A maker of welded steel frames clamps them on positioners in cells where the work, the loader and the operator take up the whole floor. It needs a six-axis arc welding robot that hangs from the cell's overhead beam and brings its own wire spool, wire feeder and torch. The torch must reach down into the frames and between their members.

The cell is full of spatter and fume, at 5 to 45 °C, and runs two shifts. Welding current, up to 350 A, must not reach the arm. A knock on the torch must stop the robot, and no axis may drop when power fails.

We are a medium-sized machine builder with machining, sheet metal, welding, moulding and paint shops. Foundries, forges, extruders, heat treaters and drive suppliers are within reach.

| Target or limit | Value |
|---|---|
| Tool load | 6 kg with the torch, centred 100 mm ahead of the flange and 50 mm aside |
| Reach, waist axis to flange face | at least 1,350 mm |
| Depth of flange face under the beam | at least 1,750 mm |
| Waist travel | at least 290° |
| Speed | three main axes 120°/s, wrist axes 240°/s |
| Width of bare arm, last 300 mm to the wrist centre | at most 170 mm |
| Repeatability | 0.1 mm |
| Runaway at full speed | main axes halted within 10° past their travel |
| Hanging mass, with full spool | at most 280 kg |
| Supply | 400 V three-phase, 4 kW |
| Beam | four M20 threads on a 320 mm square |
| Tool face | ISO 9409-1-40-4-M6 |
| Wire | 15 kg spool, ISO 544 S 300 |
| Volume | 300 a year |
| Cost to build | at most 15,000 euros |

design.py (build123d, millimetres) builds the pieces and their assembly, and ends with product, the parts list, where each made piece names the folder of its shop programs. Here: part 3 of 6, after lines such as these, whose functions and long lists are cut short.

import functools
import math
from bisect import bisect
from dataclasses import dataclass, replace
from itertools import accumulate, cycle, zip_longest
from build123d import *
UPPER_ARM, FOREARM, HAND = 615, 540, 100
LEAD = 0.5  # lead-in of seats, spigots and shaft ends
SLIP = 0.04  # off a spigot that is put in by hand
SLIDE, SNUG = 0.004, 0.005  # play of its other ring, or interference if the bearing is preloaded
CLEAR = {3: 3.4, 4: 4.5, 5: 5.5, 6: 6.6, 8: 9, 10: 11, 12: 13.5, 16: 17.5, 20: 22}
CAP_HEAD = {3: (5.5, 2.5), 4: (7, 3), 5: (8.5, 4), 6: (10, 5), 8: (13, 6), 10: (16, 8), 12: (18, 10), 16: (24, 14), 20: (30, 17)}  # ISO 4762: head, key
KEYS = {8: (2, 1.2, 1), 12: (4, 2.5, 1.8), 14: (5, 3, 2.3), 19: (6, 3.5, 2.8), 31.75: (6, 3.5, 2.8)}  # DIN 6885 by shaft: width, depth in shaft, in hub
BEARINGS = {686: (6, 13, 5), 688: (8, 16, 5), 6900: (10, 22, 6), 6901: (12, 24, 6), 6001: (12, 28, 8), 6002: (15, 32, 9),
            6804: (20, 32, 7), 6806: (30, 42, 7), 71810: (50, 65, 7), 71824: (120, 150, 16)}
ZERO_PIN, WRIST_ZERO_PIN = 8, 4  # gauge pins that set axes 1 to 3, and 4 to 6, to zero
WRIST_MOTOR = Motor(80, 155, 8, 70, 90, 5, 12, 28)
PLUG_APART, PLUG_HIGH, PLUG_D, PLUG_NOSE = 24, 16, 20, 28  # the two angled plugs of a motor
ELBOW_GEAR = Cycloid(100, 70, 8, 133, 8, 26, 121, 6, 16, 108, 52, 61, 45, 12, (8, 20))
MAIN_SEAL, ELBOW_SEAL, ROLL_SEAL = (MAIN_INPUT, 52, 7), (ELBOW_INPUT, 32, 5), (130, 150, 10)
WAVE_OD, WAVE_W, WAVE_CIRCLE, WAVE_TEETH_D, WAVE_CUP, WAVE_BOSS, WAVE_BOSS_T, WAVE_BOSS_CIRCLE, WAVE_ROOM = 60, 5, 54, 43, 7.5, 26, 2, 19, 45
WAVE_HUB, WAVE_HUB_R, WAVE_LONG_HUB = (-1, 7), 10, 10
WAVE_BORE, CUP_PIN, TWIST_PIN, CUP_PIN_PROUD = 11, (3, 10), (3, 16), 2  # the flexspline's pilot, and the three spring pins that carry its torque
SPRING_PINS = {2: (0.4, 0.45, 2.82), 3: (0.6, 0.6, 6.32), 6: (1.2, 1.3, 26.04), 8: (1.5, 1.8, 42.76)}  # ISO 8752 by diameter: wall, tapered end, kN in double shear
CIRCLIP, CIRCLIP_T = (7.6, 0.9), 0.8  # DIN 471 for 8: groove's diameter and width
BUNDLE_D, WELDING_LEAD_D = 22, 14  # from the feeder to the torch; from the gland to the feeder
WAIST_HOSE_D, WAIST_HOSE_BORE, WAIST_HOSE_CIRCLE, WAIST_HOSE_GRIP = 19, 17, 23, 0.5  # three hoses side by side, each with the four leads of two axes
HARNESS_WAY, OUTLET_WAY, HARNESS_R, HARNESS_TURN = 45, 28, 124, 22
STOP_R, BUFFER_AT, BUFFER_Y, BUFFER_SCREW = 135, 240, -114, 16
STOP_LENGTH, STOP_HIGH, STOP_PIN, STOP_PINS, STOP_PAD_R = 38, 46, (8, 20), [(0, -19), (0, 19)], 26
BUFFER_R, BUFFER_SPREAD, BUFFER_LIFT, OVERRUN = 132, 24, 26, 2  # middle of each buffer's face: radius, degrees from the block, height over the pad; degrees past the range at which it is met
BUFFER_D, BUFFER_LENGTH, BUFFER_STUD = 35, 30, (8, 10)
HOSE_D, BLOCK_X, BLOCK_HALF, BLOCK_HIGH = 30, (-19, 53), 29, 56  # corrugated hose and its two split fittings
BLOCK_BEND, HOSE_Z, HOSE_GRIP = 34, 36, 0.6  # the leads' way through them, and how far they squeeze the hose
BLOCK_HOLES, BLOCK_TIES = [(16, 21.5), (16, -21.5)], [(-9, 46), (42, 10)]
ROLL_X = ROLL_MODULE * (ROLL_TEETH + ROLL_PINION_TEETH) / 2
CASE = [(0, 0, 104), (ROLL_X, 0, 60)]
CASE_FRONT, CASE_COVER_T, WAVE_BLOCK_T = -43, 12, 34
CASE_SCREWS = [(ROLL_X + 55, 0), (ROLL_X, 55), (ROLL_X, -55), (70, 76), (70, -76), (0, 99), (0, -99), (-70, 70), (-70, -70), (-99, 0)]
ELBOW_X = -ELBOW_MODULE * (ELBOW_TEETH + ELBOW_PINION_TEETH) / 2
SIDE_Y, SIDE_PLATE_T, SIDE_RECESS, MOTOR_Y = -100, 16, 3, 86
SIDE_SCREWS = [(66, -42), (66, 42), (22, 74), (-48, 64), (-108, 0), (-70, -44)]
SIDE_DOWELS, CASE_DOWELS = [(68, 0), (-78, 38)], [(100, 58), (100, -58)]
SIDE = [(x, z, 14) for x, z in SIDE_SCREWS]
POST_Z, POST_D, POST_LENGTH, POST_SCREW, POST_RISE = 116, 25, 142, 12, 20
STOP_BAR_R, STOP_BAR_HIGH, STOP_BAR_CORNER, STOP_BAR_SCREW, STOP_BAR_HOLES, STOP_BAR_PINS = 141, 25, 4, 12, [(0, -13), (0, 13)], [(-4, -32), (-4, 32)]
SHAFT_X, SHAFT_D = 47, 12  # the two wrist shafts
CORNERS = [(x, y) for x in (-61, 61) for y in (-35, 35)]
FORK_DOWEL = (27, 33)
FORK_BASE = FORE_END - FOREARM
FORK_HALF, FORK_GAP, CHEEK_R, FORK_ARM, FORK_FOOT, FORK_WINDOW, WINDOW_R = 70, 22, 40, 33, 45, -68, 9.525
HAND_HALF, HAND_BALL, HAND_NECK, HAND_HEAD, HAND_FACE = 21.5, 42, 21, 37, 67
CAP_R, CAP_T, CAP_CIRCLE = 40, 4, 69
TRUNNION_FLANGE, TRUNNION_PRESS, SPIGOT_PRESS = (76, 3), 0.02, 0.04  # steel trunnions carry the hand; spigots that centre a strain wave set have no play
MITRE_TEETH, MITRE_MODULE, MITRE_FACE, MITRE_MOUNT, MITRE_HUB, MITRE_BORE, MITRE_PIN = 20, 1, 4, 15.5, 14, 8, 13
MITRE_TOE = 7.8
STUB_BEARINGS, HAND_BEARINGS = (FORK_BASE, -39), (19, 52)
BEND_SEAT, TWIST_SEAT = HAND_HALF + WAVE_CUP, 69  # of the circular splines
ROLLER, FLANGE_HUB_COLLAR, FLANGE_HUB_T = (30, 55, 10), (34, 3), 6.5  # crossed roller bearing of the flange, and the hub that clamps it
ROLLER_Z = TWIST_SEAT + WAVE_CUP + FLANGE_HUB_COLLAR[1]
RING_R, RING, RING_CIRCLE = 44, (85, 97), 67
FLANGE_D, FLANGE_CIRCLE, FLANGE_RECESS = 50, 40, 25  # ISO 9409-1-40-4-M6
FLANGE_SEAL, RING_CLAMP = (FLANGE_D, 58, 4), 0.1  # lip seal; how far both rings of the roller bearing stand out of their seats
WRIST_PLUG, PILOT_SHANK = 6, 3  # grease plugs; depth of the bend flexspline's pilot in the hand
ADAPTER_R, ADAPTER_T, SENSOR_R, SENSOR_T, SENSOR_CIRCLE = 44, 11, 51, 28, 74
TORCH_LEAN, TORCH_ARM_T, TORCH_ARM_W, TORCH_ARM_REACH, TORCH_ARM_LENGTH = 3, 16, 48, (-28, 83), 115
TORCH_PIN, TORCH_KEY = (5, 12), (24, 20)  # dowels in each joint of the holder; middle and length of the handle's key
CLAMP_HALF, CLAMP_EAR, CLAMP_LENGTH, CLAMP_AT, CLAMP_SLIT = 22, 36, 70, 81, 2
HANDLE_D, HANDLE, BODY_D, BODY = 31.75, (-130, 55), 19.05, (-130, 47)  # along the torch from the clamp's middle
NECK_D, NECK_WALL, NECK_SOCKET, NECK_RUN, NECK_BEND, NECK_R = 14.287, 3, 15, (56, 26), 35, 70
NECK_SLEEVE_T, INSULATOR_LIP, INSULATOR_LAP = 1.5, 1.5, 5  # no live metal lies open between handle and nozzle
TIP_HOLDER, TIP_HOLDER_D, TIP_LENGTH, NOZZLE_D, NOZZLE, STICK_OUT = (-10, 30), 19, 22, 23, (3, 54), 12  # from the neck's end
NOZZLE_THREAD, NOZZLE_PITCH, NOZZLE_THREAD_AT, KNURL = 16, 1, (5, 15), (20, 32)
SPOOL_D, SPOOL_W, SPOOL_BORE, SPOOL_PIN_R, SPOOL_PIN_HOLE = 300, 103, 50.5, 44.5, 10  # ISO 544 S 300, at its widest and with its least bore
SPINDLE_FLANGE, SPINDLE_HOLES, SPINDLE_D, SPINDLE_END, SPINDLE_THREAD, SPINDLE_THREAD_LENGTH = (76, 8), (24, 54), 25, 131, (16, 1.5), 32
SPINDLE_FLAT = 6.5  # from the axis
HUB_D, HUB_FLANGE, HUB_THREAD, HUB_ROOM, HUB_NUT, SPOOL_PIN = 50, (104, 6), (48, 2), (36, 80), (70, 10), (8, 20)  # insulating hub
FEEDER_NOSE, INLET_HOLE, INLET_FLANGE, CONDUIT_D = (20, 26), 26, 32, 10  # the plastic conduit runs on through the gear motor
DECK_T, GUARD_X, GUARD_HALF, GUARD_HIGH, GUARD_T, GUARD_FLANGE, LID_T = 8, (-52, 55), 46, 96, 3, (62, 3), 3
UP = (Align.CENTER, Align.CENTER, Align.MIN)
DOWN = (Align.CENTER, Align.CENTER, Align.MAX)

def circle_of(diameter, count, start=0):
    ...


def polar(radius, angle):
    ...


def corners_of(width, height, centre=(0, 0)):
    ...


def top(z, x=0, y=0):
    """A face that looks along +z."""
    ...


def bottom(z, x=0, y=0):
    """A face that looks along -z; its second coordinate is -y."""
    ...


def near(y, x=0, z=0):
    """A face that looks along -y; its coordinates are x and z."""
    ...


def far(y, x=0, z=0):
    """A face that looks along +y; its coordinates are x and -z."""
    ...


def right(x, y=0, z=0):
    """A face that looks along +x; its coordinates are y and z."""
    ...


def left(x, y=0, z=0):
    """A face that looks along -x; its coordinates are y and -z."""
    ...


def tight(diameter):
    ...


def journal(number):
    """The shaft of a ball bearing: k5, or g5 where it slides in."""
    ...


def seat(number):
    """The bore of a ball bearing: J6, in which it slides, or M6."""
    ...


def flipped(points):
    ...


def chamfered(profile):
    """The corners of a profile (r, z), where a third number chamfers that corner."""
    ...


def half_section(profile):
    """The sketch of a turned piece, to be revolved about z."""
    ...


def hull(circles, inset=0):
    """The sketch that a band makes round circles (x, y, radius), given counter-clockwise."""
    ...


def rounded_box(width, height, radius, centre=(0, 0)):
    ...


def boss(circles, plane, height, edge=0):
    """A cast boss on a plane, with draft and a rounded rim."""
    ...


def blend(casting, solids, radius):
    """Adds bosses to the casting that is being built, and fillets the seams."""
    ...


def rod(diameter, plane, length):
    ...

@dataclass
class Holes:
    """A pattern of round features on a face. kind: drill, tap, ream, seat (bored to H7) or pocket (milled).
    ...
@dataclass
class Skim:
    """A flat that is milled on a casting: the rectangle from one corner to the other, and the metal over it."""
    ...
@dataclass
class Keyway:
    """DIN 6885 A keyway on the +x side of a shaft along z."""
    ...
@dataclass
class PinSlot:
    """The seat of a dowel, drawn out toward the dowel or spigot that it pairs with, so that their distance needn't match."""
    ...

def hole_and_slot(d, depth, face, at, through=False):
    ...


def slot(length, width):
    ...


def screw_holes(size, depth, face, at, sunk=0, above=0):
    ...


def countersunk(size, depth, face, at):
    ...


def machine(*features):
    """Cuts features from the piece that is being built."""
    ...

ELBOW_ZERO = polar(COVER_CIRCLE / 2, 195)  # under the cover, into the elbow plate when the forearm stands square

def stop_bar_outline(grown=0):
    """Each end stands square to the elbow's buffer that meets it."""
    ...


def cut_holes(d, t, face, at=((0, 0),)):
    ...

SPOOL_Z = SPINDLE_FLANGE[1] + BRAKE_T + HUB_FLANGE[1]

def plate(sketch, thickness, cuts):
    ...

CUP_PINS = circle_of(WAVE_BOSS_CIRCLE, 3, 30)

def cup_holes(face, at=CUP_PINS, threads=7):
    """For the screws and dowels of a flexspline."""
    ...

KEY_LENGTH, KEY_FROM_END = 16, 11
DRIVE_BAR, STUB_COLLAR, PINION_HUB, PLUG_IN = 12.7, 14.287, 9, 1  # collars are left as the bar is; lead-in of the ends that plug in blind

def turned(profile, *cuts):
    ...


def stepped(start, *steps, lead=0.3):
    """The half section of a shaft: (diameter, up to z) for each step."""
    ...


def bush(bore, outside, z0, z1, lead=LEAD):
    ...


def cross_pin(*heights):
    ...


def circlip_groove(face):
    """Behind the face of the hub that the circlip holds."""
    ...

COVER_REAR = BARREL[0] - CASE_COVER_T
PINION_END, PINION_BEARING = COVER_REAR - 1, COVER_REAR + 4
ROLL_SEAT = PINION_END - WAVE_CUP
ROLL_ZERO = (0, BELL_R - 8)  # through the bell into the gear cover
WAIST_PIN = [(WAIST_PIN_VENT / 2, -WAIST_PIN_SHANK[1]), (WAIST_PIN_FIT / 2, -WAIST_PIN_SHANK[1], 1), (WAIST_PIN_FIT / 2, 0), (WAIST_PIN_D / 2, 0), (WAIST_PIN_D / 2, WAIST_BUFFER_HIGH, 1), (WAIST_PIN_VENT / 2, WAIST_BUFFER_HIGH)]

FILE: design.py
def make_waist_pin():
    """Its bore lets the air out of the blind seat."""
    return turned(WAIST_PIN)


HOSE_POST = bush(CLEAR[POST_SCREW], POST_D, 0, POST_LENGTH)


def make_hose_post():
    return turned(HOSE_POST)


STUB_END, GEAR_SEAT = 115, journal(688)
MITRE_STUB = stepped(MITRE_TOE, (GEAR_SEAT, MITRE_MOUNT), (journal(6901), -STUB_BEARINGS[1]), (STUB_COLLAR, -STUB_BEARINGS[0] - BEARINGS[6901][2]), (journal(6901), 2 - STUB_BEARINGS[0]), (SHAFT_D - SLIP / 2, STUB_END))
STUB_KEYWAY = Keyway(SHAFT_D, STUB_END - KEY_FROM_END, KEY_LENGTH)


def make_mitre_stub():
    return turned(MITRE_STUB, STUB_KEYWAY, *cross_pin(MITRE_PIN))


CHEEK_BEARING = SHAFT_X + MITRE_MOUNT
PILOT_END = HAND_HALF - PILOT_SHANK
BEND_SHAFT = stepped(PILOT_END - BEARINGS[686][2], (journal(686), PILOT_END), (GEAR_SEAT, BEND_SEAT + WAVE_HUB[1]), (11.112, SHAFT_X + MITRE_TOE), (GEAR_SEAT, CHEEK_BEARING + BEARINGS[688][2]))
BEND_KEYWAY = Keyway(MITRE_BORE, BEND_SEAT + sum(WAVE_HUB) / 2, 6)
BEND_GROOVE = circlip_groove(top(BEND_SEAT + WAVE_HUB[0]))


def make_bend_shaft():
    return turned(BEND_SHAFT, BEND_KEYWAY, BEND_GROOVE, *cross_pin(SHAFT_X + MITRE_PIN))


BEND_PILOT = [(4.5, PILOT_END), (BEARINGS[686][1] / 2 + 0.005, PILOT_END, 0.3), (BEARINGS[686][1] / 2 + 0.005, HAND_HALF), (WAVE_BORE / 2 - 0.005, HAND_HALF),
              (WAVE_BORE / 2 - 0.005, HAND_HALF + WAVE_BOSS_T, 0.3), (4.5, HAND_HALF + WAVE_BOSS_T)]


def make_bend_pilot():
    """Pressed into the bore of the hand's small bearing; centres the flexspline."""
    return turned(BEND_PILOT)


CROSS_SHAFT = stepped(MITRE_TOE, (GEAR_SEAT, MITRE_MOUNT), (journal(6900), HAND_HALF), (12.7, SHAFT_X + MITRE_TOE), (GEAR_SEAT, CHEEK_BEARING + BEARINGS[688][2]))


def make_cross_shaft():
    return turned(CROSS_SHAFT, *cross_pin(MITRE_PIN, SHAFT_X + MITRE_PIN))


HAND_SHAFT = stepped(MITRE_TOE, (GEAR_SEAT, MITRE_MOUNT), (journal(6901), HAND_BEARINGS[0] + BEARINGS[6901][2]), (STUB_COLLAR, HAND_BEARINGS[1]), (journal(6901), TWIST_SEAT - WAVE_HUB[1]), (GEAR_SEAT, TWIST_SEAT + 3))
HAND_KEYWAY = Keyway(MITRE_BORE, TWIST_SEAT - sum(WAVE_HUB) / 2, 6)
HAND_GROOVE = circlip_groove(bottom(TWIST_SEAT - WAVE_HUB[0]))


def make_hand_shaft():
    return turned(HAND_SHAFT, HAND_KEYWAY, HAND_GROOVE, *cross_pin(MITRE_PIN))


SPIGOT_X, TRUNNION_BACK = HAND_HALF - BEARINGS[71810][2], FORK_GAP + TRUNNION_FLANGE[1]
TRUNNION_SPIGOT = WAVE_OD + TRUNNION_PRESS
TRUNNION = [(WAVE_ROOM / 2, SPIGOT_X, 0.3), (journal(71810) / 2, SPIGOT_X, LEAD), (journal(71810) / 2, FORK_GAP), (TRUNNION_FLANGE[0] / 2, FORK_GAP), (TRUNNION_FLANGE[0] / 2, TRUNNION_BACK),
            (TRUNNION_SPIGOT / 2, TRUNNION_BACK), (TRUNNION_SPIGOT / 2, BEND_SEAT, LEAD), (WAVE_ROOM / 2, BEND_SEAT)]
TRUNNION_SCREWS = countersunk(3, TRUNNION_FLANGE[1], bottom(FORK_GAP), circle_of(CAP_CIRCLE, 6, 30))
TRUNNION_CUTS = [TRUNNION_SCREWS, Holes("tap", 3, BEND_SEAT - FORK_GAP, bottom(FORK_GAP), circle_of(WAVE_CIRCLE, 6), through=True)]


def make_trunnion():
    """Journal of axis 5. It is centred by the same bore of the cheek as the circular spline, which is screwed to its back."""
    return turned(TRUNNION, *TRUNNION_CUTS)


CAP_SEAT = CHEEK_BEARING - FORK_HALF
CHEEK_CAP = [(0, CAP_SEAT + 6), (6, CAP_SEAT + 6), (6, CAP_SEAT + BEARINGS[688][2]), (seat(688) / 2, CAP_SEAT + BEARINGS[688][2]), (seat(688) / 2, CAP_SEAT, 0.3), (12, CAP_SEAT), (12, -3),
             (WAVE_OD / 2 - SLIP, -3, LEAD), (WAVE_OD / 2 - SLIP, 0), (CAP_R - 0.5, 0), (CAP_R - 0.5, CAP_T, 1), (0, CAP_T)]
CAP_SCREWS = countersunk(3, CAP_T, top(CAP_T), circle_of(CAP_CIRCLE, 6))
CAP_PORT = Holes("tap", WRIST_PLUG, CAP_T + 3, top(CAP_T, 0, 20), through=True)


def make_cheek_cap():
    return turned(CHEEK_CAP, CAP_SCREWS, CAP_PORT)


RETAINER_Z, RETAINER_T, RETAINER_D = HAND_BEARINGS[1] + BEARINGS[6901][2], 2.5, 42
RETAINER = [(10, 0), (RETAINER_D / 2 - 0.2, 0), (RETAINER_D / 2 - 0.2, RETAINER_T, 0.2), (10, RETAINER_T, 0.2)]
RETAINER_SCREWS = countersunk(3, RETAINER_T, top(RETAINER_T), circle_of(31, 3, 90))


def make_bearing_retainer():
    return turned(RETAINER, RETAINER_SCREWS)


NOSE_D, ROLLER_END = 59, ROLLER_Z + ROLLER[2]
FLANGE_HOUSING = [(WAVE_OD / 2, HAND_FACE, 0.3), (HAND_HEAD, HAND_FACE, 0.3), (HAND_HEAD, RING[0] - 0.2), (NOSE_D / 2, RING[0] - 0.2), (NOSE_D / 2, ROLLER_END - RING_CLAMP, 0.3), (ROLLER[1] / 2, ROLLER_END - RING_CLAMP, 0.3),
                  (ROLLER[1] / 2, ROLLER_Z), (WAVE_ROOM / 2 + 0.5, ROLLER_Z), (WAVE_ROOM / 2 + 0.5, TWIST_SEAT), (WAVE_OD / 2, TWIST_SEAT)]
FLANGE_HOUSING_CUTS = [Holes("tap", 3, 6, bottom(TWIST_SEAT), circle_of(WAVE_CIRCLE, 6)), screw_holes(3, RING[0] - HAND_FACE, bottom(HAND_FACE), circle_of(RING_CIRCLE, 6, 30))]
TWIST_PORT = Holes("tap", WRIST_PLUG, HAND_HEAD - WAVE_ROOM / 2, Plane(Rot(0, 0, 105) * right(HAND_HEAD, 0, TWIST_SEAT + 5).location), through=True)


def make_flange_housing():
    return turned(FLANGE_HOUSING, *FLANGE_HOUSING_CUTS, TWIST_PORT)


SEAL_FLOOR = RING[1] - FLANGE_SEAL[2]
FLANGE_RING = [(NOSE_D / 2 + SLIP, RING[0], 0.3), (RING_R, RING[0], 2), (RING_R, RING[1], 1), (FLANGE_SEAL[1] / 2, RING[1], 0.3), (FLANGE_SEAL[1] / 2, SEAL_FLOOR),
               (FLANGE_D / 2 + 0.4, SEAL_FLOOR), (FLANGE_D / 2 + 0.4, ROLLER_END), (NOSE_D / 2 + SLIP, ROLLER_END)]
RING_SCREWS = screw_holes(3, RING[1] - RING[0], top(RING[1]), circle_of(RING_CIRCLE, 6, 30), sunk=5.2)
TWIST_ZERO = polar(RING_R - 6, 120)  # through the torch's adapter into the ring
FLANGE_RING_CUTS = [RING_SCREWS, Holes("ream", WRIST_ZERO_PIN, 6, top(RING[1], *TWIST_ZERO))]


def make_flange_ring():
    return turned(FLANGE_RING, *FLANGE_RING_CUTS)


CUP_SEAT = TWIST_SEAT + WAVE_CUP
FLANGE_HUB = stepped(CUP_SEAT - WAVE_BOSS_T, (WAVE_BORE - SLIP / 4, CUP_SEAT), (FLANGE_HUB_COLLAR[0], ROLLER_Z), (ROLLER[0] - SLIDE, CUP_SEAT + FLANGE_HUB_T))
FLANGE_HUB_CUTS = [screw_holes(3, FLANGE_HUB_T, bottom(CUP_SEAT), circle_of(WAVE_BOSS_CIRCLE, 6), above=WAVE_BOSS_T),
                   Holes("ream", CUP_PIN[0], FLANGE_HUB_T, bottom(CUP_SEAT), CUP_PINS, through=True, above=WAVE_BOSS_T)]


def make_flange_hub():
    """Seat and pilot of the flexspline. It is centred in the roller bearing's inner ring, which its collar clamps."""
    return turned(FLANGE_HUB, *FLANGE_HUB_CUTS)


# ISO 9409-1-40-4-M6: pilot 50 h8, recess 25 H7, dowel hole 6 H7; the screws' sealant shuts its four threads
JOURNAL_END, FLANGE_JOURNAL = CUP_SEAT + FLANGE_HUB_T + RING_CLAMP, ROLLER[0] + tight(ROLLER[0])

TOOL_FLANGE = [(0, JOURNAL_END), (FLANGE_JOURNAL / 2, JOURNAL_END, LEAD), (FLANGE_JOURNAL / 2, ROLLER_END),
               (16.5, ROLLER_END), (16.5, ROLLER_END + 0.5), (FLANGE_D / 2, ROLLER_END + 0.5), (FLANGE_D / 2, HAND, LEAD), (FLANGE_RECESS / 2, HAND, LEAD), (FLANGE_RECESS / 2, HAND - 6), (0, HAND - 6)]
FLANGE_CUP_CUTS = cup_holes(bottom(JOURNAL_END), threads=8.3)
TOOL_FLANGE_CUTS = [Holes("tap", 6, HAND - ROLLER_END - 0.5, top(HAND), circle_of(FLANGE_CIRCLE, 4, 45), through=True), Holes("ream", 6, 5, top(HAND, FLANGE_CIRCLE / 2))]


def make_tool_flange():
    return turned(TOOL_FLANGE, *FLANGE_CUP_CUTS, *TOOL_FLANGE_CUTS)


def torch_pins(face, at):
    return Holes("ream", TORCH_PIN[0], TORCH_PIN[1] / 2, face, at)


def torch_seats(face, at):
    return hole_and_slot(TORCH_PIN[0], TORCH_PIN[1] / 2 + 0.5, face, at)


ADAPTER = [(0, -4), (FLANGE_RECESS / 2 - SLIP / 2, -4, LEAD), (FLANGE_RECESS / 2 - SLIP / 2, 0), (ADAPTER_R, 0, 1), (ADAPTER_R, ADAPTER_T, LEAD), (0, ADAPTER_T)]
ADAPTER_SCREWS = screw_holes(6, ADAPTER_T, top(ADAPTER_T), circle_of(FLANGE_CIRCLE, 4, 45), sunk=6.5)
ADAPTER_PINS = torch_pins(top(ADAPTER_T), circle_of(SENSOR_CIRCLE, 2, 45))
ADAPTER_CUTS = [ADAPTER_SCREWS, *torch_seats(ADAPTER_PINS.face, ADAPTER_PINS.at),
                PinSlot(6, ADAPTER_T, top(ADAPTER_T), (FLANGE_CIRCLE / 2, 0), through=True), Holes("tap", 5, ADAPTER_T, top(ADAPTER_T), circle_of(SENSOR_CIRCLE, 4), through=True),
                Holes("ream", WRIST_ZERO_PIN, ADAPTER_T, top(ADAPTER_T, *TWIST_ZERO), through=True)]


def make_torch_adapter():
    return turned(ADAPTER, *ADAPTER_CUTS)


BODY_BORE, SOLDER_GAP = 10.3, 0.04
TORCH_BODY = [(BODY_BORE / 2, BODY[0]), (BODY_D / 2, BODY[0], LEAD), (BODY_D / 2, BODY[1], LEAD), (NECK_D / 2 + SOLDER_GAP, BODY[1]), (NECK_D / 2 + SOLDER_GAP, BODY[1] - NECK_SOCKET), (BODY_BORE / 2, BODY[1] - NECK_SOCKET)]
BODY_THREAD = Holes("tap", 12, 16, bottom(BODY[0]), through=True)


def make_torch_body():
    """Knurled where the handle is pressed on."""
    return turned(TORCH_BODY, BODY_THREAD)


TORCH_HANDLE = [(9.5, HANDLE[0]), (HANDLE_D / 2, HANDLE[0], 4), (HANDLE_D / 2, HANDLE[1], 4), (9.5, HANDLE[1])]  # insulates the torch from the robot
HANDLE_KEYWAY = Keyway(HANDLE_D, *TORCH_KEY)  # the key is bonded in, and stays with the torch when that is changed


def make_torch_handle():
    """Pressed on in a jig, which sets the key to the neck's bend."""
    return turned(TORCH_HANDLE, HANDLE_KEYWAY)


GAS_WAY, GAS_WAY_END = 7, 20  # round the liner, up to the gas holes
HOLDER_COLLAR = NOZZLE[0] - INSULATOR_LIP
TIP_HOLDER_SECTION = [(GAS_WAY / 2, 0), (NECK_D / 2 + SOLDER_GAP, 0), (NECK_D / 2 + SOLDER_GAP, TIP_HOLDER[0]), (TIP_HOLDER_D / 2, TIP_HOLDER[0]), (TIP_HOLDER_D / 2, HOLDER_COLLAR), (NOZZLE_THREAD / 2, HOLDER_COLLAR),
                      (NOZZLE_THREAD / 2, NOZZLE_THREAD_AT[1], 0.8), (5.5, NOZZLE_THREAD_AT[1]), (5.5, TIP_HOLDER[1], LEAD), (2.5, TIP_HOLDER[1]), (2.5, GAS_WAY_END), (GAS_WAY / 2, GAS_WAY_END)]
TIP_THREAD = Holes("tap", 6, 8, top(TIP_HOLDER[1]), through=True)
GAS_HOLES = cut_holes(2, 13, right(6.5, 0, GAS_WAY_END - 2))


def make_tip_holder():
    return turned(TIP_HOLDER_SECTION, TIP_THREAD, GAS_HOLES)


INSULATOR_START = TIP_HOLDER[0] - INSULATOR_LAP
NOZZLE_INSULATOR = [(TIP_HOLDER_D / 2 + 0.05, INSULATOR_START, 0.3), (NOZZLE_D / 2, INSULATOR_START, 1), (NOZZLE_D / 2, NOZZLE[0]), (NOZZLE_THREAD / 2 + 0.1, NOZZLE[0]),
                    (NOZZLE_THREAD / 2 + 0.1, HOLDER_COLLAR), (TIP_HOLDER_D / 2 + 0.05, HOLDER_COLLAR)]


def make_nozzle_insulator():
    """Covers the tip holder's collar and the end of the neck's sleeve; the nozzle clamps its lip."""
    return turned(NOZZLE_INSULATOR)


SPINDLE = stepped(0, SPINDLE_FLANGE, (SPINDLE_D, HUB_ROOM[1] - 2), (SPINDLE_THREAD[0], SPINDLE_END), lead=1)
SPINDLE_THREAD_AT = (SPINDLE_END, SPINDLE_END - SPINDLE_THREAD_LENGTH)
SPINDLE_CUTS = [Holes("tap", 6, SPINDLE_FLANGE[1], bottom(0), corners_of(*SPINDLE_HOLES), through=True), Holes("tap", 8, 21, top(SPINDLE_END))]
SPINDLE_SKIM = Skim(right(SPINDLE_FLAT), (-SPINDLE_D / 2, HUB_ROOM[1] - 1), (SPINDLE_D / 2, SPINDLE_END))


def make_spool_spindle():
    return turned(SPINDLE, *SPINDLE_CUTS, SPINDLE_SKIM)


HUB_Z, HUB_END, HUB_BORE = SPOOL_Z - HUB_FLANGE[1], SPOOL_Z + SPOOL_W + HUB_NUT[1], SPINDLE_D + 0.2
HUB_THREAD_AT = (HUB_END, HUB_END - 15)  # the nut clamps spools of 100 to 103
SPOOL_HUB = [(HUB_BORE / 2, HUB_Z, 1), (HUB_FLANGE[0] / 2, HUB_Z, LEAD), (HUB_FLANGE[0] / 2, SPOOL_Z, LEAD), (HUB_D / 2, SPOOL_Z), (HUB_D / 2, HUB_END - 30), (HUB_THREAD[0] / 2, HUB_END - 20),
             (HUB_THREAD[0] / 2, HUB_END, 2), (HUB_ROOM[0] / 2, HUB_END, LEAD), (HUB_ROOM[0] / 2, HUB_ROOM[1]), (HUB_BORE / 2, HUB_ROOM[1])]
HUB_PIN = Holes("ream", SPOOL_PIN[0], HUB_FLANGE[1], top(SPOOL_Z, SPOOL_PIN_R), through=True)


def make_spool_hub():
    """Keeps the live wire off the stand; its pin enters the spool's driving hole."""
    return turned(SPOOL_HUB, HUB_PIN)


HUB_NUT_SECTION = bush(HUB_THREAD[0], HUB_NUT[0], 0, HUB_NUT[1])


def make_hub_nut():
    """Knurled."""
    return turned(HUB_NUT_SECTION)


# ---------------------------------------------------------------- Milled pieces

WHEEL_BEARING_DEEP = 6
SIDE_GEAR_SCREWS = screw_holes(ELBOW_GEAR.output_screw, SIDE_PLATE_T, bottom(0), flipped(ELBOW_GEAR.output_places()), sunk=7)
SIDE_GEAR_PINS = Holes("ream", ELBOW_GEAR.dowels[0], SIDE_PLATE_T - SIDE_RECESS, top(SIDE_PLATE_T - SIDE_RECESS), ELBOW_GEAR.output_places(dowels=True), through=True)
SIDE_PLATE_SCREWS = screw_holes(8, SIDE_PLATE_T, top(SIDE_PLATE_T), SIDE_SCREWS, sunk=8.5)
SIDE_PLATE_CUTS = [Holes("seat", ELBOW_GEAR.output, SIDE_RECESS, top(SIDE_PLATE_T), lead=LEAD), Holes("pocket", 27, SIDE_PLATE_T, top(SIDE_PLATE_T), through=True), SIDE_PLATE_SCREWS, SIDE_GEAR_SCREWS, SIDE_GEAR_PINS,
                   Holes("seat", ELBOW_SEAL[1], ELBOW_SEAL[2], top(SIDE_PLATE_T - SIDE_RECESS), lead=LEAD),
                   Holes("seat", seat(6001), BEARINGS[6001][2], bottom(0, ELBOW_X), lead=LEAD), Holes("pocket", 21, 1, bottom(BEARINGS[6001][2], ELBOW_X)),
                   Holes("seat", seat(6804), WHEEL_BEARING_DEEP, bottom(0), cored=27, lead=LEAD), *hole_and_slot(6, 8, bottom(0), flipped(SIDE_DOWELS)), Holes("ream", ZERO_PIN, 8, top(SIDE_PLATE_T), [ELBOW_ZERO])]


def make_elbow_plate():
    return plate(hull(SIDE), SIDE_PLATE_T, SIDE_PLATE_CUTS)


BLOCK_SPIGOT, BLOCK_BORE = (64, PINION_BEARING - COVER_REAR), 38  # the end of the reducer housing's spigot is the shoulder of the pinion's bearing
SPIGOT_SEAT = BLOCK_SPIGOT[1] + 0.2
CASE_COVER_SCREWS = screw_holes(4, CASE_COVER_T, bottom(0), CASE_SCREWS)
CASE_COVER_CUTS = [Holes("seat", ROLL_SEAL[1], ROLL_SEAL[2], bottom(0), lead=LEAD), Holes("pocket", ROLL_SEAL[0] + 6, CASE_COVER_T - ROLL_SEAL[2], bottom(ROLL_SEAL[2]), through=True),
                   Holes("seat", BLOCK_SPIGOT[0], SPIGOT_SEAT, bottom(0, ROLL_X), lead=0.3), Holes("seat", seat(6806), CASE_COVER_T - SPIGOT_SEAT, bottom(SPIGOT_SEAT, ROLL_X), through=True),
                   Holes("tap", 3, CASE_COVER_T - SPIGOT_SEAT, bottom(SPIGOT_SEAT, ROLL_X), circle_of(WAVE_CIRCLE, 6), through=True), CASE_COVER_SCREWS,
                   Holes("tap", WRIST_MOTOR.screw, CASE_COVER_T, bottom(0, ROLL_X), circle_of(WRIST_MOTOR.circle, 4, 45), through=True),
                   *hole_and_slot(6, CASE_COVER_T, bottom(0), CASE_DOWELS, through=True), Holes("ream", WRIST_ZERO_PIN, 6, bottom(0, *ROLL_ZERO))]
PINION_LEAD_IN = Holes("pocket", seat(6806), 1, top(CASE_COVER_T, ROLL_X), lead=LEAD)


def make_gear_cover():
    return plate(hull(CASE, 0.5), CASE_COVER_T, [*CASE_COVER_CUTS, PINION_LEAD_IN])


WAVE_BLOCK_Z = COVER_REAR - WAVE_BLOCK_T
WAVE_BLOCK_BAR, WAVE_BLOCK_SEAT, WAVE_BLOCK_END = 114.3, ROLL_SEAT - WAVE_BLOCK_Z, WAVE_BLOCK_T + BLOCK_SPIGOT[1]
WAVE_BLOCK_SECTION = [(WRIST_MOTOR.pilot / 2, 0, LEAD), (WAVE_BLOCK_BAR / 2, 0), (WAVE_BLOCK_BAR / 2, WAVE_BLOCK_T), ((BLOCK_SPIGOT[0] + SPIGOT_PRESS) / 2, WAVE_BLOCK_T), ((BLOCK_SPIGOT[0] + SPIGOT_PRESS) / 2, WAVE_BLOCK_END, LEAD),
                      (BLOCK_BORE / 2, WAVE_BLOCK_END), (BLOCK_BORE / 2, WAVE_BLOCK_T), (WAVE_ROOM / 2, WAVE_BLOCK_T), (WAVE_ROOM / 2, WAVE_BLOCK_SEAT), (WAVE_OD / 2, WAVE_BLOCK_SEAT), (WAVE_OD / 2, 4, LEAD), (WRIST_MOTOR.pilot / 2, 4)]
WAVE_BLOCK_CUTS = [screw_holes(3, WAVE_BLOCK_END - WAVE_BLOCK_SEAT, top(WAVE_BLOCK_END), circle_of(WAVE_CIRCLE, 6)),
                   screw_holes(WRIST_MOTOR.screw, WAVE_BLOCK_T, top(WAVE_BLOCK_T), circle_of(WRIST_MOTOR.circle, 4, 45))]
WAVE_BLOCK = rounded_box(WRIST_MOTOR.side, WRIST_MOTOR.side, 6)


def make_roll_reducer_housing():
    """The circular spline's six screws pass through it into the gear cover, so it stays in place when the motor is changed."""
    with BuildPart() as housing:
        revolve(half_section(WAVE_BLOCK_SECTION), Axis.Z)
        extrude(hull(WAVE_BLOCK), WAVE_BLOCK_END, dir=(0, 0, 1), mode=Mode.INTERSECT)
        machine(*WAVE_BLOCK_CUTS)
    return housing.part


STOP_FLANKS = [Plane(Pos(-STOP_R, 0, BUFFER_LIFT) * Rot(0, 0, side * BUFFER_SPREAD) * face(-side * BUFFER_LENGTH, BUFFER_R).location) for side, face in ((-1, near), (1, far))]
STOP_BLOCK_CUTS = [screw_holes(BUFFER_SCREW, STOP_HIGH, bottom(0), [(0, 0)]), Holes("ream", STOP_PIN[0], STOP_PIN[1] / 2 + 0.5, bottom(0), STOP_PINS)]
STOP_THREADS = [Holes("tap", BUFFER_STUD[0], BUFFER_STUD[1] + 2, flank) for flank in STOP_FLANKS]


def stop_outline():
    """A wedge, so that each buffer stands square to the lug that meets it."""
    spread = math.radians(BUFFER_SPREAD)
    flank = [(x, (STOP_R + x) * math.tan(spread) - BUFFER_LENGTH / math.cos(spread)) for x in (STOP_LENGTH / 2 - 1, -STOP_LENGTH / 2 - 1)]
    with BuildSketch() as outline:
        Polygon(*flank, *flipped(flank), align=None)
        fillet(outline.vertices(), 2)
    return outline.sketch.face()


def make_stop_block():
    return plate(stop_outline(), STOP_HIGH, STOP_BLOCK_CUTS + STOP_THREADS)


STOP_BAR_CUTS = [screw_holes(STOP_BAR_SCREW, STOP_BAR_HIGH, top(STOP_BAR_HIGH), STOP_BAR_HOLES, sunk=STOP_BAR_SCREW + 1), *hole_and_slot(STOP_PIN[0], STOP_PIN[1] / 2 + 0.5, bottom(0), STOP_BAR_PINS)]


def make_stop_bar():
    return plate(hull(stop_bar_outline()), STOP_BAR_HIGH, STOP_BAR_CUTS)


# The leads come in along z and leave along x; the halves close round them and on the hose.
FITTING = rounded_box(BLOCK_X[1] - BLOCK_X[0], BLOCK_HIGH, 3, (sum(BLOCK_X) / 2, BLOCK_HIGH / 2))
FITTING_SCREWS = screw_holes(6, BLOCK_HIGH, top(BLOCK_HIGH), BLOCK_HOLES, sunk=14)
FITTING_TIES = screw_holes(5, BLOCK_HALF, near(-BLOCK_HALF), BLOCK_TIES, sunk=6)
FITTING_THREADS = Holes("tap", 5, 14, near(0), BLOCK_TIES)
HOSE_SEAT = Holes("pocket", HOSE_D - HOSE_GRIP, BLOCK_X[1] - BLOCK_BEND, right(BLOCK_X[1], 0, HOSE_Z), lead=1)


def fitting_way():
    with BuildSketch(near(0)) as way:
        with BuildLine() as middle:
            CenterArc((BLOCK_BEND, HOSE_Z - BLOCK_BEND), BLOCK_BEND, 90, 90)
        SlotArc(middle.edges()[0], OUTLET_WAY)
    return way.sketch.face()


def fitting_half(side, ties):
    with BuildPart() as half:
        extrude(near(0) * hull(FITTING), BLOCK_HALF, dir=(0, side, 0))
        chamfer(half.edges().group_by(Axis.Y)[-1 if side > 0 else 0], 1)
        extrude(fitting_way(), OUTLET_WAY / 2, dir=(0, side, 0), mode=Mode.SUBTRACT)
        machine(HOSE_SEAT, FITTING_SCREWS, ties)
    return half.part


def make_hose_fitting():
    return fitting_half(1, FITTING_THREADS)


def make_fitting_cap():
    return fitting_half(-1, FITTING_TIES)


ROLLS_AT, GUARD_SCREWS = [(-38, -28), (-38, 28)], [(x, side * (GUARD_FLANGE[0] - 6)) for x in (-40, 15) for side in (-1, 1)]
GUARD_BACK, LEAD_HOLE_Z = GUARD_X[0] - GUARD_T - 2, GUARD_HIGH - 13
DECK_FRONT = GUARD_X[1] + LID_T - 0.5
DECK_OUTLINE = rounded_box(DECK_FRONT - GUARD_BACK, 2 * GUARD_FLANGE[0], 3, ((DECK_FRONT + GUARD_BACK) / 2, 0))
DECK_CUTS = [cut_holes(CLEAR[6], DECK_T, top(DECK_T), ROLLS_AT), cut_holes(CONDUIT_D + 0.2, DECK_T, top(DECK_T)), Holes("tap", 4, DECK_T, top(DECK_T), GUARD_SCREWS, through=True),
             cut_holes(16, DECK_T, top(DECK_T, -17))]  # the last is for the insulating coupling of the rolls


def make_plate_insulator():
    """Parts the live drive plate from the gear motor, and is the floor of the hood."""
    return plate(hull(DECK_OUTLINE), DECK_T, DECK_CUTS)


INSERT, INSERT_BOSS = (4, 5, 8), 10  # heat-set, M4
LID_AT = [(GUARD_FLANGE[0] - 6, INSERT_BOSS / 2), (0, GUARD_HIGH + INSERT_BOSS / 2), (6 - GUARD_FLANGE[0], INSERT_BOSS / 2)]
GUARD_CUTS = [cut_holes(CLEAR[4], GUARD_FLANGE[1], top(GUARD_FLANGE[1]), GUARD_SCREWS), Holes("pocket", INSERT[1], INSERT[2] + 2, right(GUARD_X[1]), LID_AT)]
GUARD_WAYS = [cut_holes(BUNDLE_D + 2, GUARD_T, top(GUARD_HIGH + GUARD_T)), cut_holes(WELDING_LEAD_D + 2, 2 * GUARD_T, far(GUARD_HALF + GUARD_T, 0, LEAD_HOLE_Z))]


def guard_form(wall):
    """The hood's inner (wall 0) or outer shape; it runs on past the open front."""
    back, front = GUARD_X[0] - wall, GUARD_X[1] + 20
    return boss(rounded_box(front - back, 2 * (GUARD_HALF + wall), 6 + wall, ((front + back) / 2, 0)), top(0), GUARD_HIGH + wall, 2 + wall)


def guard_moulding():
    with BuildPart() as hood:
        add(guard_form(GUARD_T))
        flange = rounded_box(GUARD_X[1] + 30 - GUARD_BACK, 2 * GUARD_FLANGE[0], 3, ((GUARD_X[1] + 30 + GUARD_BACK) / 2, 0))
        blend(hood, [boss(flange, top(0), GUARD_FLANGE[1])], 1)
        blend(hood, [boss(rounded_box(2 * (INSERT[2] + 4), INSERT_BOSS, 3), top(z - INSERT_BOSS / 2, GUARD_X[1], y), INSERT_BOSS, 2) for y, z in LID_AT], 0.8)
        add(guard_form(0), mode=Mode.SUBTRACT)
        split(bisect_by=left(GUARD_X[1]))
        machine(*GUARD_CUTS)
    return hood.part


def make_feeder_hood():
    """The sleeves of the torch bundle and the welding lead fill its two holes."""
    with BuildPart() as hood:
        add(guard_moulding())
        machine(*GUARD_WAYS)
    return hood.part


LID_CORNER = (GUARD_HALF - 3, GUARD_HIGH - 1, 4.5)
LID_OUTLINE = [(LID_AT[0][0] + 2, LID_AT[0][1], 4.5), LID_CORNER, (*LID_AT[1], 7), (-LID_CORNER[0], *LID_CORNER[1:]), (LID_AT[2][0] - 2, LID_AT[2][1], 4.5)]
LID_HOLES = cut_holes(CLEAR[4], LID_T, top(LID_T), LID_AT)


def make_feeder_lid():
    return plate(hull(LID_OUTLINE), LID_T, [LID_HOLES])


# The torch arm lies on the crash sensor and reaches out along +y.
CLAMP_SEAT = Pos(0, TORCH_ARM_REACH[1], 0) * Rot(TORCH_LEAN, 0, 0) * Pos(0, CLAMP_HALF, CLAMP_AT) * Rot(0, 0, -90)
CLAMP_FIXING, CLAMP_PINS, SENSOR_PINS = [(16, 18), (-16, -18)], [(16, -18), (-16, 18)], circle_of(FLANGE_CIRCLE, 2, 90)
TORCH_ARM_HOLES = [cut_holes(CLEAR[6], TORCH_ARM_T, top(TORCH_ARM_T), circle_of(FLANGE_CIRCLE, 4, 45)),
                   cut_holes(CLEAR[5], TORCH_ARM_T, Plane(CLAMP_SEAT * right(CLAMP_HALF + TORCH_ARM_T).location), CLAMP_FIXING),
                   Holes("ream", TORCH_PIN[0], TORCH_ARM_T, Plane(CLAMP_SEAT * right(CLAMP_HALF + TORCH_ARM_T).location), CLAMP_PINS, through=True)]
TORCH_ARM_SEATS = torch_seats(bottom(0), SENSOR_PINS)


def torch_arm_outline():
    """Foot and leaning upright, as (y, z)."""
    heel, lean = Vector(TORCH_ARM_REACH[1], 0), math.radians(TORCH_LEAN)
    tip = heel + Vector(polar(TORCH_ARM_LENGTH, 90 + TORCH_LEAN))
    knee = Vector(heel.X - TORCH_ARM_T * (1 + math.sin(lean)) / math.cos(lean), TORCH_ARM_T)
    with BuildSketch() as outline:
        Polygon((TORCH_ARM_REACH[0], 0), heel, tip, tip - Vector(polar(TORCH_ARM_T, TORCH_LEAN)), knee, (TORCH_ARM_REACH[0], TORCH_ARM_T), align=None)
        for corner, radius in ((knee, 20), (heel, 12)):
            fillet(outline.vertices().sort_by_distance(corner)[0], radius)
    return outline.sketch.face()


def make_torch_arm():
    with BuildPart() as arm:
        extrude(right(-TORCH_ARM_W / 2) * torch_arm_outline(), TORCH_ARM_W, dir=(1, 0, 0))
        machine(*TORCH_ARM_HOLES, *TORCH_ARM_SEATS)
    return arm.part


CLAMP = rounded_box(CLAMP_HALF + CLAMP_EAR, 2 * CLAMP_HALF, 4, ((CLAMP_HALF - CLAMP_EAR) / 2, 0))
CLAMP_PINCH = [(-25, -20), (-25, 20)]
CLAMP_SCREWS = screw_holes(5, CLAMP_HALF, near(-CLAMP_HALF), CLAMP_PINCH, sunk=6)
CLAMP_CUTS = [Holes("seat", HANDLE_D + 0.03, CLAMP_LENGTH, top(CLAMP_LENGTH / 2), through=True, lead=LEAD), CLAMP_SCREWS,
              Holes("tap", 5, CLAMP_HALF, far(CLAMP_HALF), CLAMP_PINCH, through=True), Holes("tap", 5, 11, right(CLAMP_HALF), CLAMP_FIXING), *torch_seats(right(CLAMP_HALF), CLAMP_PINS)]
KEY_SLOT = right(CLAMP_HALF, 0, TORCH_KEY[0] + 10) * slot(TORCH_KEY[1] + 20, KEYS[HANDLE_D][0] + SLIP / 2)  # open at the front; its end is the torch's depth stop
KEY_SLOT_DEEP = CLAMP_HALF - HANDLE_D / 2 + 1


def make_torch_clamp():
    with BuildPart() as clamp:
        extrude(top(-CLAMP_LENGTH / 2) * hull(CLAMP), CLAMP_LENGTH, dir=(0, 0, 1))
        machine(*CLAMP_CUTS)
        extrude(KEY_SLOT, KEY_SLOT_DEEP, dir=(-1, 0, 0), mode=Mode.SUBTRACT)
        Box(CLAMP_EAR, CLAMP_SLIT, CLAMP_LENGTH, align=(Align.MAX, Align.CENTER, Align.CENTER), mode=Mode.SUBTRACT)
    return clamp.part


# The fork is two like halves, doweled and screwed together round the hand.
FORK_JOIN_Z = FORK_BASE + 8.5
FORK_JOIN = screw_holes(5, FORK_HALF, right(FORK_HALF, 21, FORK_JOIN_Z), [(0, 0)], sunk=FORK_HALF - 30)
FORK_CUTS = [
    Holes("pocket", TRUNNION_FLANGE[0] + 0.4, TRUNNION_FLANGE[1], left(FORK_GAP), cored=WAVE_OD),
    Holes("tap", 3, 8, left(TRUNNION_BACK), TRUNNION_SCREWS.at, above=TRUNNION_FLANGE[1]),
    Holes("tap", 5, 12, left(0, -21, FORK_JOIN_Z)),
    Holes("ream", 5, 8.5, left(0, 0, FORK_JOIN_Z), [(-10, 0), (10, 0)]),
    Holes("seat", WAVE_OD, FORK_HALF - FORK_GAP, right(FORK_HALF), through=True, lead=LEAD),
    Holes("tap", 3, 7, right(FORK_HALF), CAP_SCREWS.at),
    FORK_JOIN,
    Holes("seat", seat(6901), STUB_BEARINGS[1] + BEARINGS[6901][2] - FORK_BASE, bottom(FORK_BASE, SHAFT_X), lead=0.3),
    Holes("drill", 22, -FORK_BASE - 22, bottom(FORK_BASE, SHAFT_X), through=True),
    Holes("tap", 6, 12.5, bottom(FORK_BASE), CORNERS[2:]),
    Holes("ream", 5, 8.5, bottom(FORK_BASE, *FORK_DOWEL)),
]
BEND_ZERO = [Holes("ream", WRIST_ZERO_PIN, 6, near(-r, x)) for r, x in ((CHEEK_R, FORK_GAP + 14), (HAND_BALL, 0))]  # in a cheek and in the hand, for a gauge with two pins


def fork_outline():
    """Across axis 5: foot, arm and round cheek, as (y, z)."""
    with BuildSketch() as outline:
        half = [(FORK_FOOT, FORK_BASE), (FORK_FOOT, FORK_BASE + 10), (FORK_ARM, FORK_BASE + 20), (FORK_ARM, -10)]
        Polygon(*half, *[(-y, z) for y, z in half[::-1]], align=None)
        Circle(CHEEK_R)
        fillet([v for v in outline.vertices() if abs(abs(v.X) - FORK_ARM) < 0.01], 10)
        fillet([v for v in outline.vertices() if abs(v.Y - FORK_BASE - 10) < 0.01], 4)
    return outline.sketch.face()


def make_fork_half():
    with BuildPart() as half:
        extrude(right(0) * fork_outline(), FORK_HALF, dir=(1, 0, 0))
        chamfer(half.edges().group_by(Axis.X)[-1].filter_by(lambda e: e.center().Z > FORK_BASE + 1), 0.5)
        with BuildSketch(near(FORK_FOOT + 1)) as window:
            with Locations((FORK_GAP, FORK_WINDOW)):
                Rectangle(FORK_GAP + 20, 140, align=(Align.MAX, Align.MIN))
            fillet(window.vertices().group_by(Axis.X)[-1].sort_by(Axis.Y)[0], WINDOW_R)
        extrude(amount=2 * FORK_FOOT + 2, mode=Mode.SUBTRACT)
        machine(*FORK_CUTS, BEND_ZERO[0])
    return half.part


HAND_WAIST = math.sqrt(HAND_BALL ** 2 - HAND_NECK ** 2)
HAND_POLE = -math.sqrt(HAND_BALL ** 2 - 8 ** 2)
HAND_FRONT = [(HAND_NECK, HAND_WAIST), (HAND_NECK, 45), (HAND_HEAD, 60.5), (HAND_HEAD, HAND_FACE, 0.3)]
HAND_INSIDE = [(WAVE_OD / 2, HAND_FACE, 0.3), (WAVE_OD / 2, RETAINER_Z + RETAINER_T), (RETAINER_D / 2, RETAINER_Z + RETAINER_T), (RETAINER_D / 2, RETAINER_Z), (seat(6901) / 2, RETAINER_Z, 0.3),
               (seat(6901) / 2, HAND_BEARINGS[0]), (11, HAND_BEARINGS[0]), (11, -12), (0, -16)]
HAND_SEATS = [Holes("seat", seat(71810), BEARINGS[71810][2], face, island=28, lead=0.3) for face in (right(HAND_HALF), left(-HAND_HALF))]
HAND_CUTS = [Holes("tap", 3, 6, top(HAND_FACE), RING_SCREWS.at), Holes("tap", 3, 6.5, top(RETAINER_Z), RETAINER_SCREWS.at),
             *HAND_SEATS, *(Holes("pocket", 59, 1, bore.face.offset(-bore.depth), island=bore.island) for bore in HAND_SEATS),
             Holes("seat", seat(686), PILOT_SHANK + BEARINGS[686][2], right(HAND_HALF), lead=0.3), Holes("pocket", 10, 1, right(PILOT_END - BEARINGS[686][2])), *cup_holes(right(HAND_HALF)),
             Holes("seat", seat(6900), HAND_HALF - 1, left(-HAND_HALF), through=True, lead=0.3)]
HAND_PORT = [Holes("tap", WRIST_PLUG, 8, bottom(HAND_POLE)), Holes("drill", 3, -HAND_POLE - 14, bottom(HAND_POLE), through=True)]  # to the mitre gears
HAND_FLAT = 43  # the flats end here


def hand_section():
    with BuildSketch(Plane.XZ) as section:
        with BuildLine():
            ThreePointArc((8, HAND_POLE), (HAND_BALL, 0), HAND_FRONT[0])
            Polyline(*chamfered(HAND_FRONT + HAND_INSIDE + [(0, HAND_POLE), (8, HAND_POLE)]))
        make_face()
        for corner in HAND_FRONT[:2]:
            fillet(section.vertices().sort_by_distance(corner)[0], 4)
    return section.sketch.face()


def make_hand():
    with BuildPart() as hand:
        revolve(hand_section(), Axis.Z)
        with Locations((HAND_HALF + 15, 0, HAND_FLAT), (-HAND_HALF - 15, 0, HAND_FLAT)):
            Box(30, 100, 100, align=DOWN, mode=Mode.SUBTRACT)
        machine(*HAND_CUTS, *HAND_PORT, BEND_ZERO[1])
    return hand.part


# ---------------------------------------------------------------- Bought parts and units, to their catalogue sizes

def hexagon(across, plane, length):
    return Solid.extrude(plane * Face(Wire.make_polygon(circle_of(across / math.cos(math.pi / 6), 6))), plane.z_dir * length)


def screw(size, length, head, key, socket):
    """head: its half section above the shank; socket: from z, to z."""
    with BuildPart() as piece:
        revolve(half_section([(0, -length), (size / 2, -length, min(0.12 * size, 0.6)), *head]), Axis.Z)
        add(hexagon(key, top(socket[0]), socket[1] - socket[0]), mode=Mode.SUBTRACT)
    return piece.part


@functools.cache
def cap_screw(size, length):
    head, key = CAP_HEAD[size]
    return screw(size, length, [(size / 2, 0), (head / 2, 0), (head / 2, size, size / 10), (0, size)], key, (0.45 * size, size))


@functools.cache
def sunk_screw(size, length):
    return screw(size, length, [(size / 2, -0.62 * size), (1.12 * size, 0), (0, 0)], {3: 2, 4: 2.5}[size], (-0.44 * size, 0))


def set_screw(size, length):
    return screw(size, length, [(size / 2, 0), (0, 0)], size / 2, (-0.45 * length, 0))


def dowel(size, length):
    return turned(stepped(0, (size, length), lead=min(size / 10, 0.6)))


def spring_pin(size, length):
    wall, taper, _ = SPRING_PINS[size]
    with BuildPart() as pin:
        with Locations((0, 0, -length / 2)):
            Cylinder(size / 2, length)
            chamfer(pin.edges().filter_by(GeomType.CIRCLE), taper, 0.5 * wall)
            Cylinder(size / 2 - wall, length, mode=Mode.SUBTRACT)
        with Locations((0, -size / 2, -length / 2)):
            Box(0.12 * size, size, length, mode=Mode.SUBTRACT)
    return pin.part


def nut(size, across, height):
    with BuildPart() as piece:
        add(hexagon(across, top(0), height))
        Hole(size / 2)
    return piece.part


def lock_nut(size, across, height):
    with BuildPart() as piece:
        add([hexagon(across, top(0), height), rod(0.93 * across, top(height), 0.35 * height)])
        Hole(size / 2)
    return piece.part


def ring(bore, outside, height):
    return turned([(bore / 2, 0), (outside / 2, 0), (outside / 2, height), (bore / 2, height)])


WAIST_HOSES = circle_of(WAIST_HOSE_CIRCLE, 3, 60)


def hose_bush(outside, height):
    return turned([(0, 0), (outside / 2, 0), (outside / 2, height), (0, height)], cut_holes(WAIST_HOSE_D - WAIST_HOSE_GRIP, height, top(height), WAIST_HOSES))


def key(shaft, length):
    with BuildPart() as piece:
        with BuildSketch():
            SlotOverall(length, KEYS[shaft][0])
        extrude(amount=KEYS[shaft][0])
        chamfer(piece.faces().sort_by(Axis.Z)[0].edges() + piece.faces().sort_by(Axis.Z)[-1].edges(), 0.2)
    return piece.part


def raceway(bore, outside, width, gap=0):
    """The inner ring's rim with its groove, or, a gap further out, the balls that run in it."""
    r, deep = bore / 2 + 0.16 * (outside - bore) + gap, 0.08 * (outside - bore)
    return [(r, gap), (r, width / 2 - deep), (r - deep, width / 2 - deep / 2), (r - deep, width / 2 + deep / 2), (r, width / 2 + deep), (r, width - gap)]


def inner_ring(bore, outside, width):
    return turned([(bore / 2, 0, 0.3), *raceway(bore, outside, width), (bore / 2, width, 0.3)])


def outer_ring(bore, outside, width):
    """With the balls and their two seals as one ring, which stands back from the faces"""
    land = outside / 2 - 0.15 * (outside - bore)
    return turned([(land, 0.2), (land, 0), (outside / 2, 0, 0.3), (outside / 2, width, 0.3), (land, width), (land, width - 0.2), *raceway(bore, outside, width, 0.2)[::-1]])

def roller_ring(outer):
    """The crossed rollers are a ridge on the inner ring"""
    (bore, outside, width), pitch, ridge = ROLLER, 20.75, 2.6
    if outer:
        return turned([(pitch + 0.25, 0), (outside / 2, 0, 0.5), (outside / 2, width, 0.5), (pitch + 0.25, width), (pitch + 0.25, width / 2 + ridge), (pitch + 0.25 + ridge, width / 2), (pitch + 0.25, width / 2 - ridge)])
    return turned([(bore / 2, 0, 0.5), (pitch - 0.25, 0), (pitch - 0.25, width / 2 - ridge), (pitch, width / 2 - ridge), (pitch + ridge, width / 2), (pitch, width / 2 + ridge), (pitch - 0.25, width / 2 + ridge), (pitch - 0.25, width), (bore / 2, width, 0.5)])


def shaft_seal(bore, outside, width):
    r, room = bore / 2, (outside - bore) / 2
    case = [(0.93, 0), (1, 0.1), (1, 0.9), (0.93, 1), (0.76, 1), (0.72, 0.95), (0.72, 0.28)]
    lip = [(0.3, 0.28), (0.25, 0.42), (0.3, 0.56), (0.3, 0.76), (0.36, 0.8), (0.36, 0.88), (0.3, 0.95), (0.23, 0.95), (0, 0.72), (0.205, 0.28), (0.22, 0)]
    return turned([(r + a * room, b * width) for a, b in case] + [(r + a * width, b * width) for a, b in lip])


def make_circlip():
    inner = CIRCLIP[0] / 2
    with BuildPart() as clip:
        with BuildSketch():
            with Locations((0, 0.3)):
                Circle(inner + 1.2)
            with Locations((0, -2.3)):
                Rectangle(6.6, 4.7, align=(Align.CENTER, Align.MAX))
            Circle(inner + 3.2, mode=Mode.INTERSECT)
            Circle(inner, mode=Mode.SUBTRACT)
            Rectangle(1.8, 10, align=(Align.CENTER, Align.MAX), mode=Mode.SUBTRACT)
            with GridLocations(4.2, 1, 2, 1), Locations((0, -5.4)):
                Circle(0.6, mode=Mode.SUBTRACT)
        extrude(amount=CIRCLIP_T)
    return clip.part


def make_stop_buffer():
    """Polyurethane bonded to a steel plate."""
    return turned([(0, 2), (BUFFER_D / 2, 2), (BUFFER_D / 2, BUFFER_LENGTH, 2), (0, BUFFER_LENGTH)])


def make_buffer_stud():
    return turned(stepped(-BUFFER_STUD[1], (BUFFER_STUD[0], 0), (BUFFER_D, 2)))


def make_grease_plug():
    return screw(10, 8, [(5, 0), (0, 0)], 5, (-4, 0))


def motor_section(motor, z0, z1, less, edge=0):
    """A length of the motor's body, notched at the corners for its screws."""
    with BuildPart() as piece:
        with BuildSketch(top(z0)):
            RectangleRounded(motor.side - less, motor.side - less, 5)
        extrude(amount=z1 - z0)
        if edge:
            chamfer(piece.edges().group_by(Axis.Z)[0], edge)
        with BuildSketch(top(z0)):
            with PolarLocations(motor.circle / 2 + 14, 4, 45):
                SlotCenterToCenter(28, CAP_HEAD[motor.screw][0] + 7)
        extrude(amount=z1 - z0, mode=Mode.SUBTRACT)
    return piece.part


def motor_levels(motor):
    """Where the brake begins, and the resolver."""
    return -round(0.68 * motor.length), -round(0.86 * motor.length)


def plug_holes(motor):
    return Holes("tap", 16, 8, far(motor.side / 2 - 0.5, 0, sum(motor_levels(motor)) / 2), [(-PLUG_APART / 2, 0), (PLUG_APART / 2, 0)], through=True)


def motor_screws(motor):
    return screw_holes(motor.screw, motor.flange, bottom(-motor.flange), circle_of(motor.circle, 4, 45))


def motor_stator(motor):
    brake = motor_levels(motor)[0]
    with BuildPart() as stator:
        add(motor_section(motor, brake, -motor.flange, 2))
        with BuildSketch(top(brake + 8)):  # cooling grooves
            with PolarLocations(motor.side / 2 - 1, 4):
                with GridLocations(1, motor.side / 9, 1, 4):
                    Rectangle(4, 3)
        extrude(amount=-brake - motor.flange - 20, mode=Mode.SUBTRACT)
        with BuildSketch():
            RectangleRounded(motor.side, motor.side, 7)
        extrude(amount=-motor.flange)
        Cylinder(motor.pilot / 2, 3, align=UP)
        add([rod(motor.side / 2 + 1.5, top(brake + 10), -brake - motor.flange - 20), rod(motor.shaft + 1.6, top(brake), 4 - brake)], mode=Mode.SUBTRACT)
        if motor.seal:
            add(rod(motor.seal[1], bottom(3), motor.seal[2]), mode=Mode.SUBTRACT)
        machine(motor_screws(motor))
    return stator.part


def motor_seal(motor):
    with BuildPart() as seal:
        add(Pos(0, 0, 3 - motor.seal[2]) * shaft_seal(*motor.seal))
    return seal.part


def motor_brake(motor):
    brake, resolver = motor_levels(motor)
    with BuildPart() as piece:
        add(motor_section(motor, resolver, brake, 1))
        add([rod(0.62 * motor.side + 2, top(brake - 9), 6), rod(motor.shaft + 1.6, top(resolver), brake - resolver)], mode=Mode.SUBTRACT)
        machine(plug_holes(motor))
    return piece.part
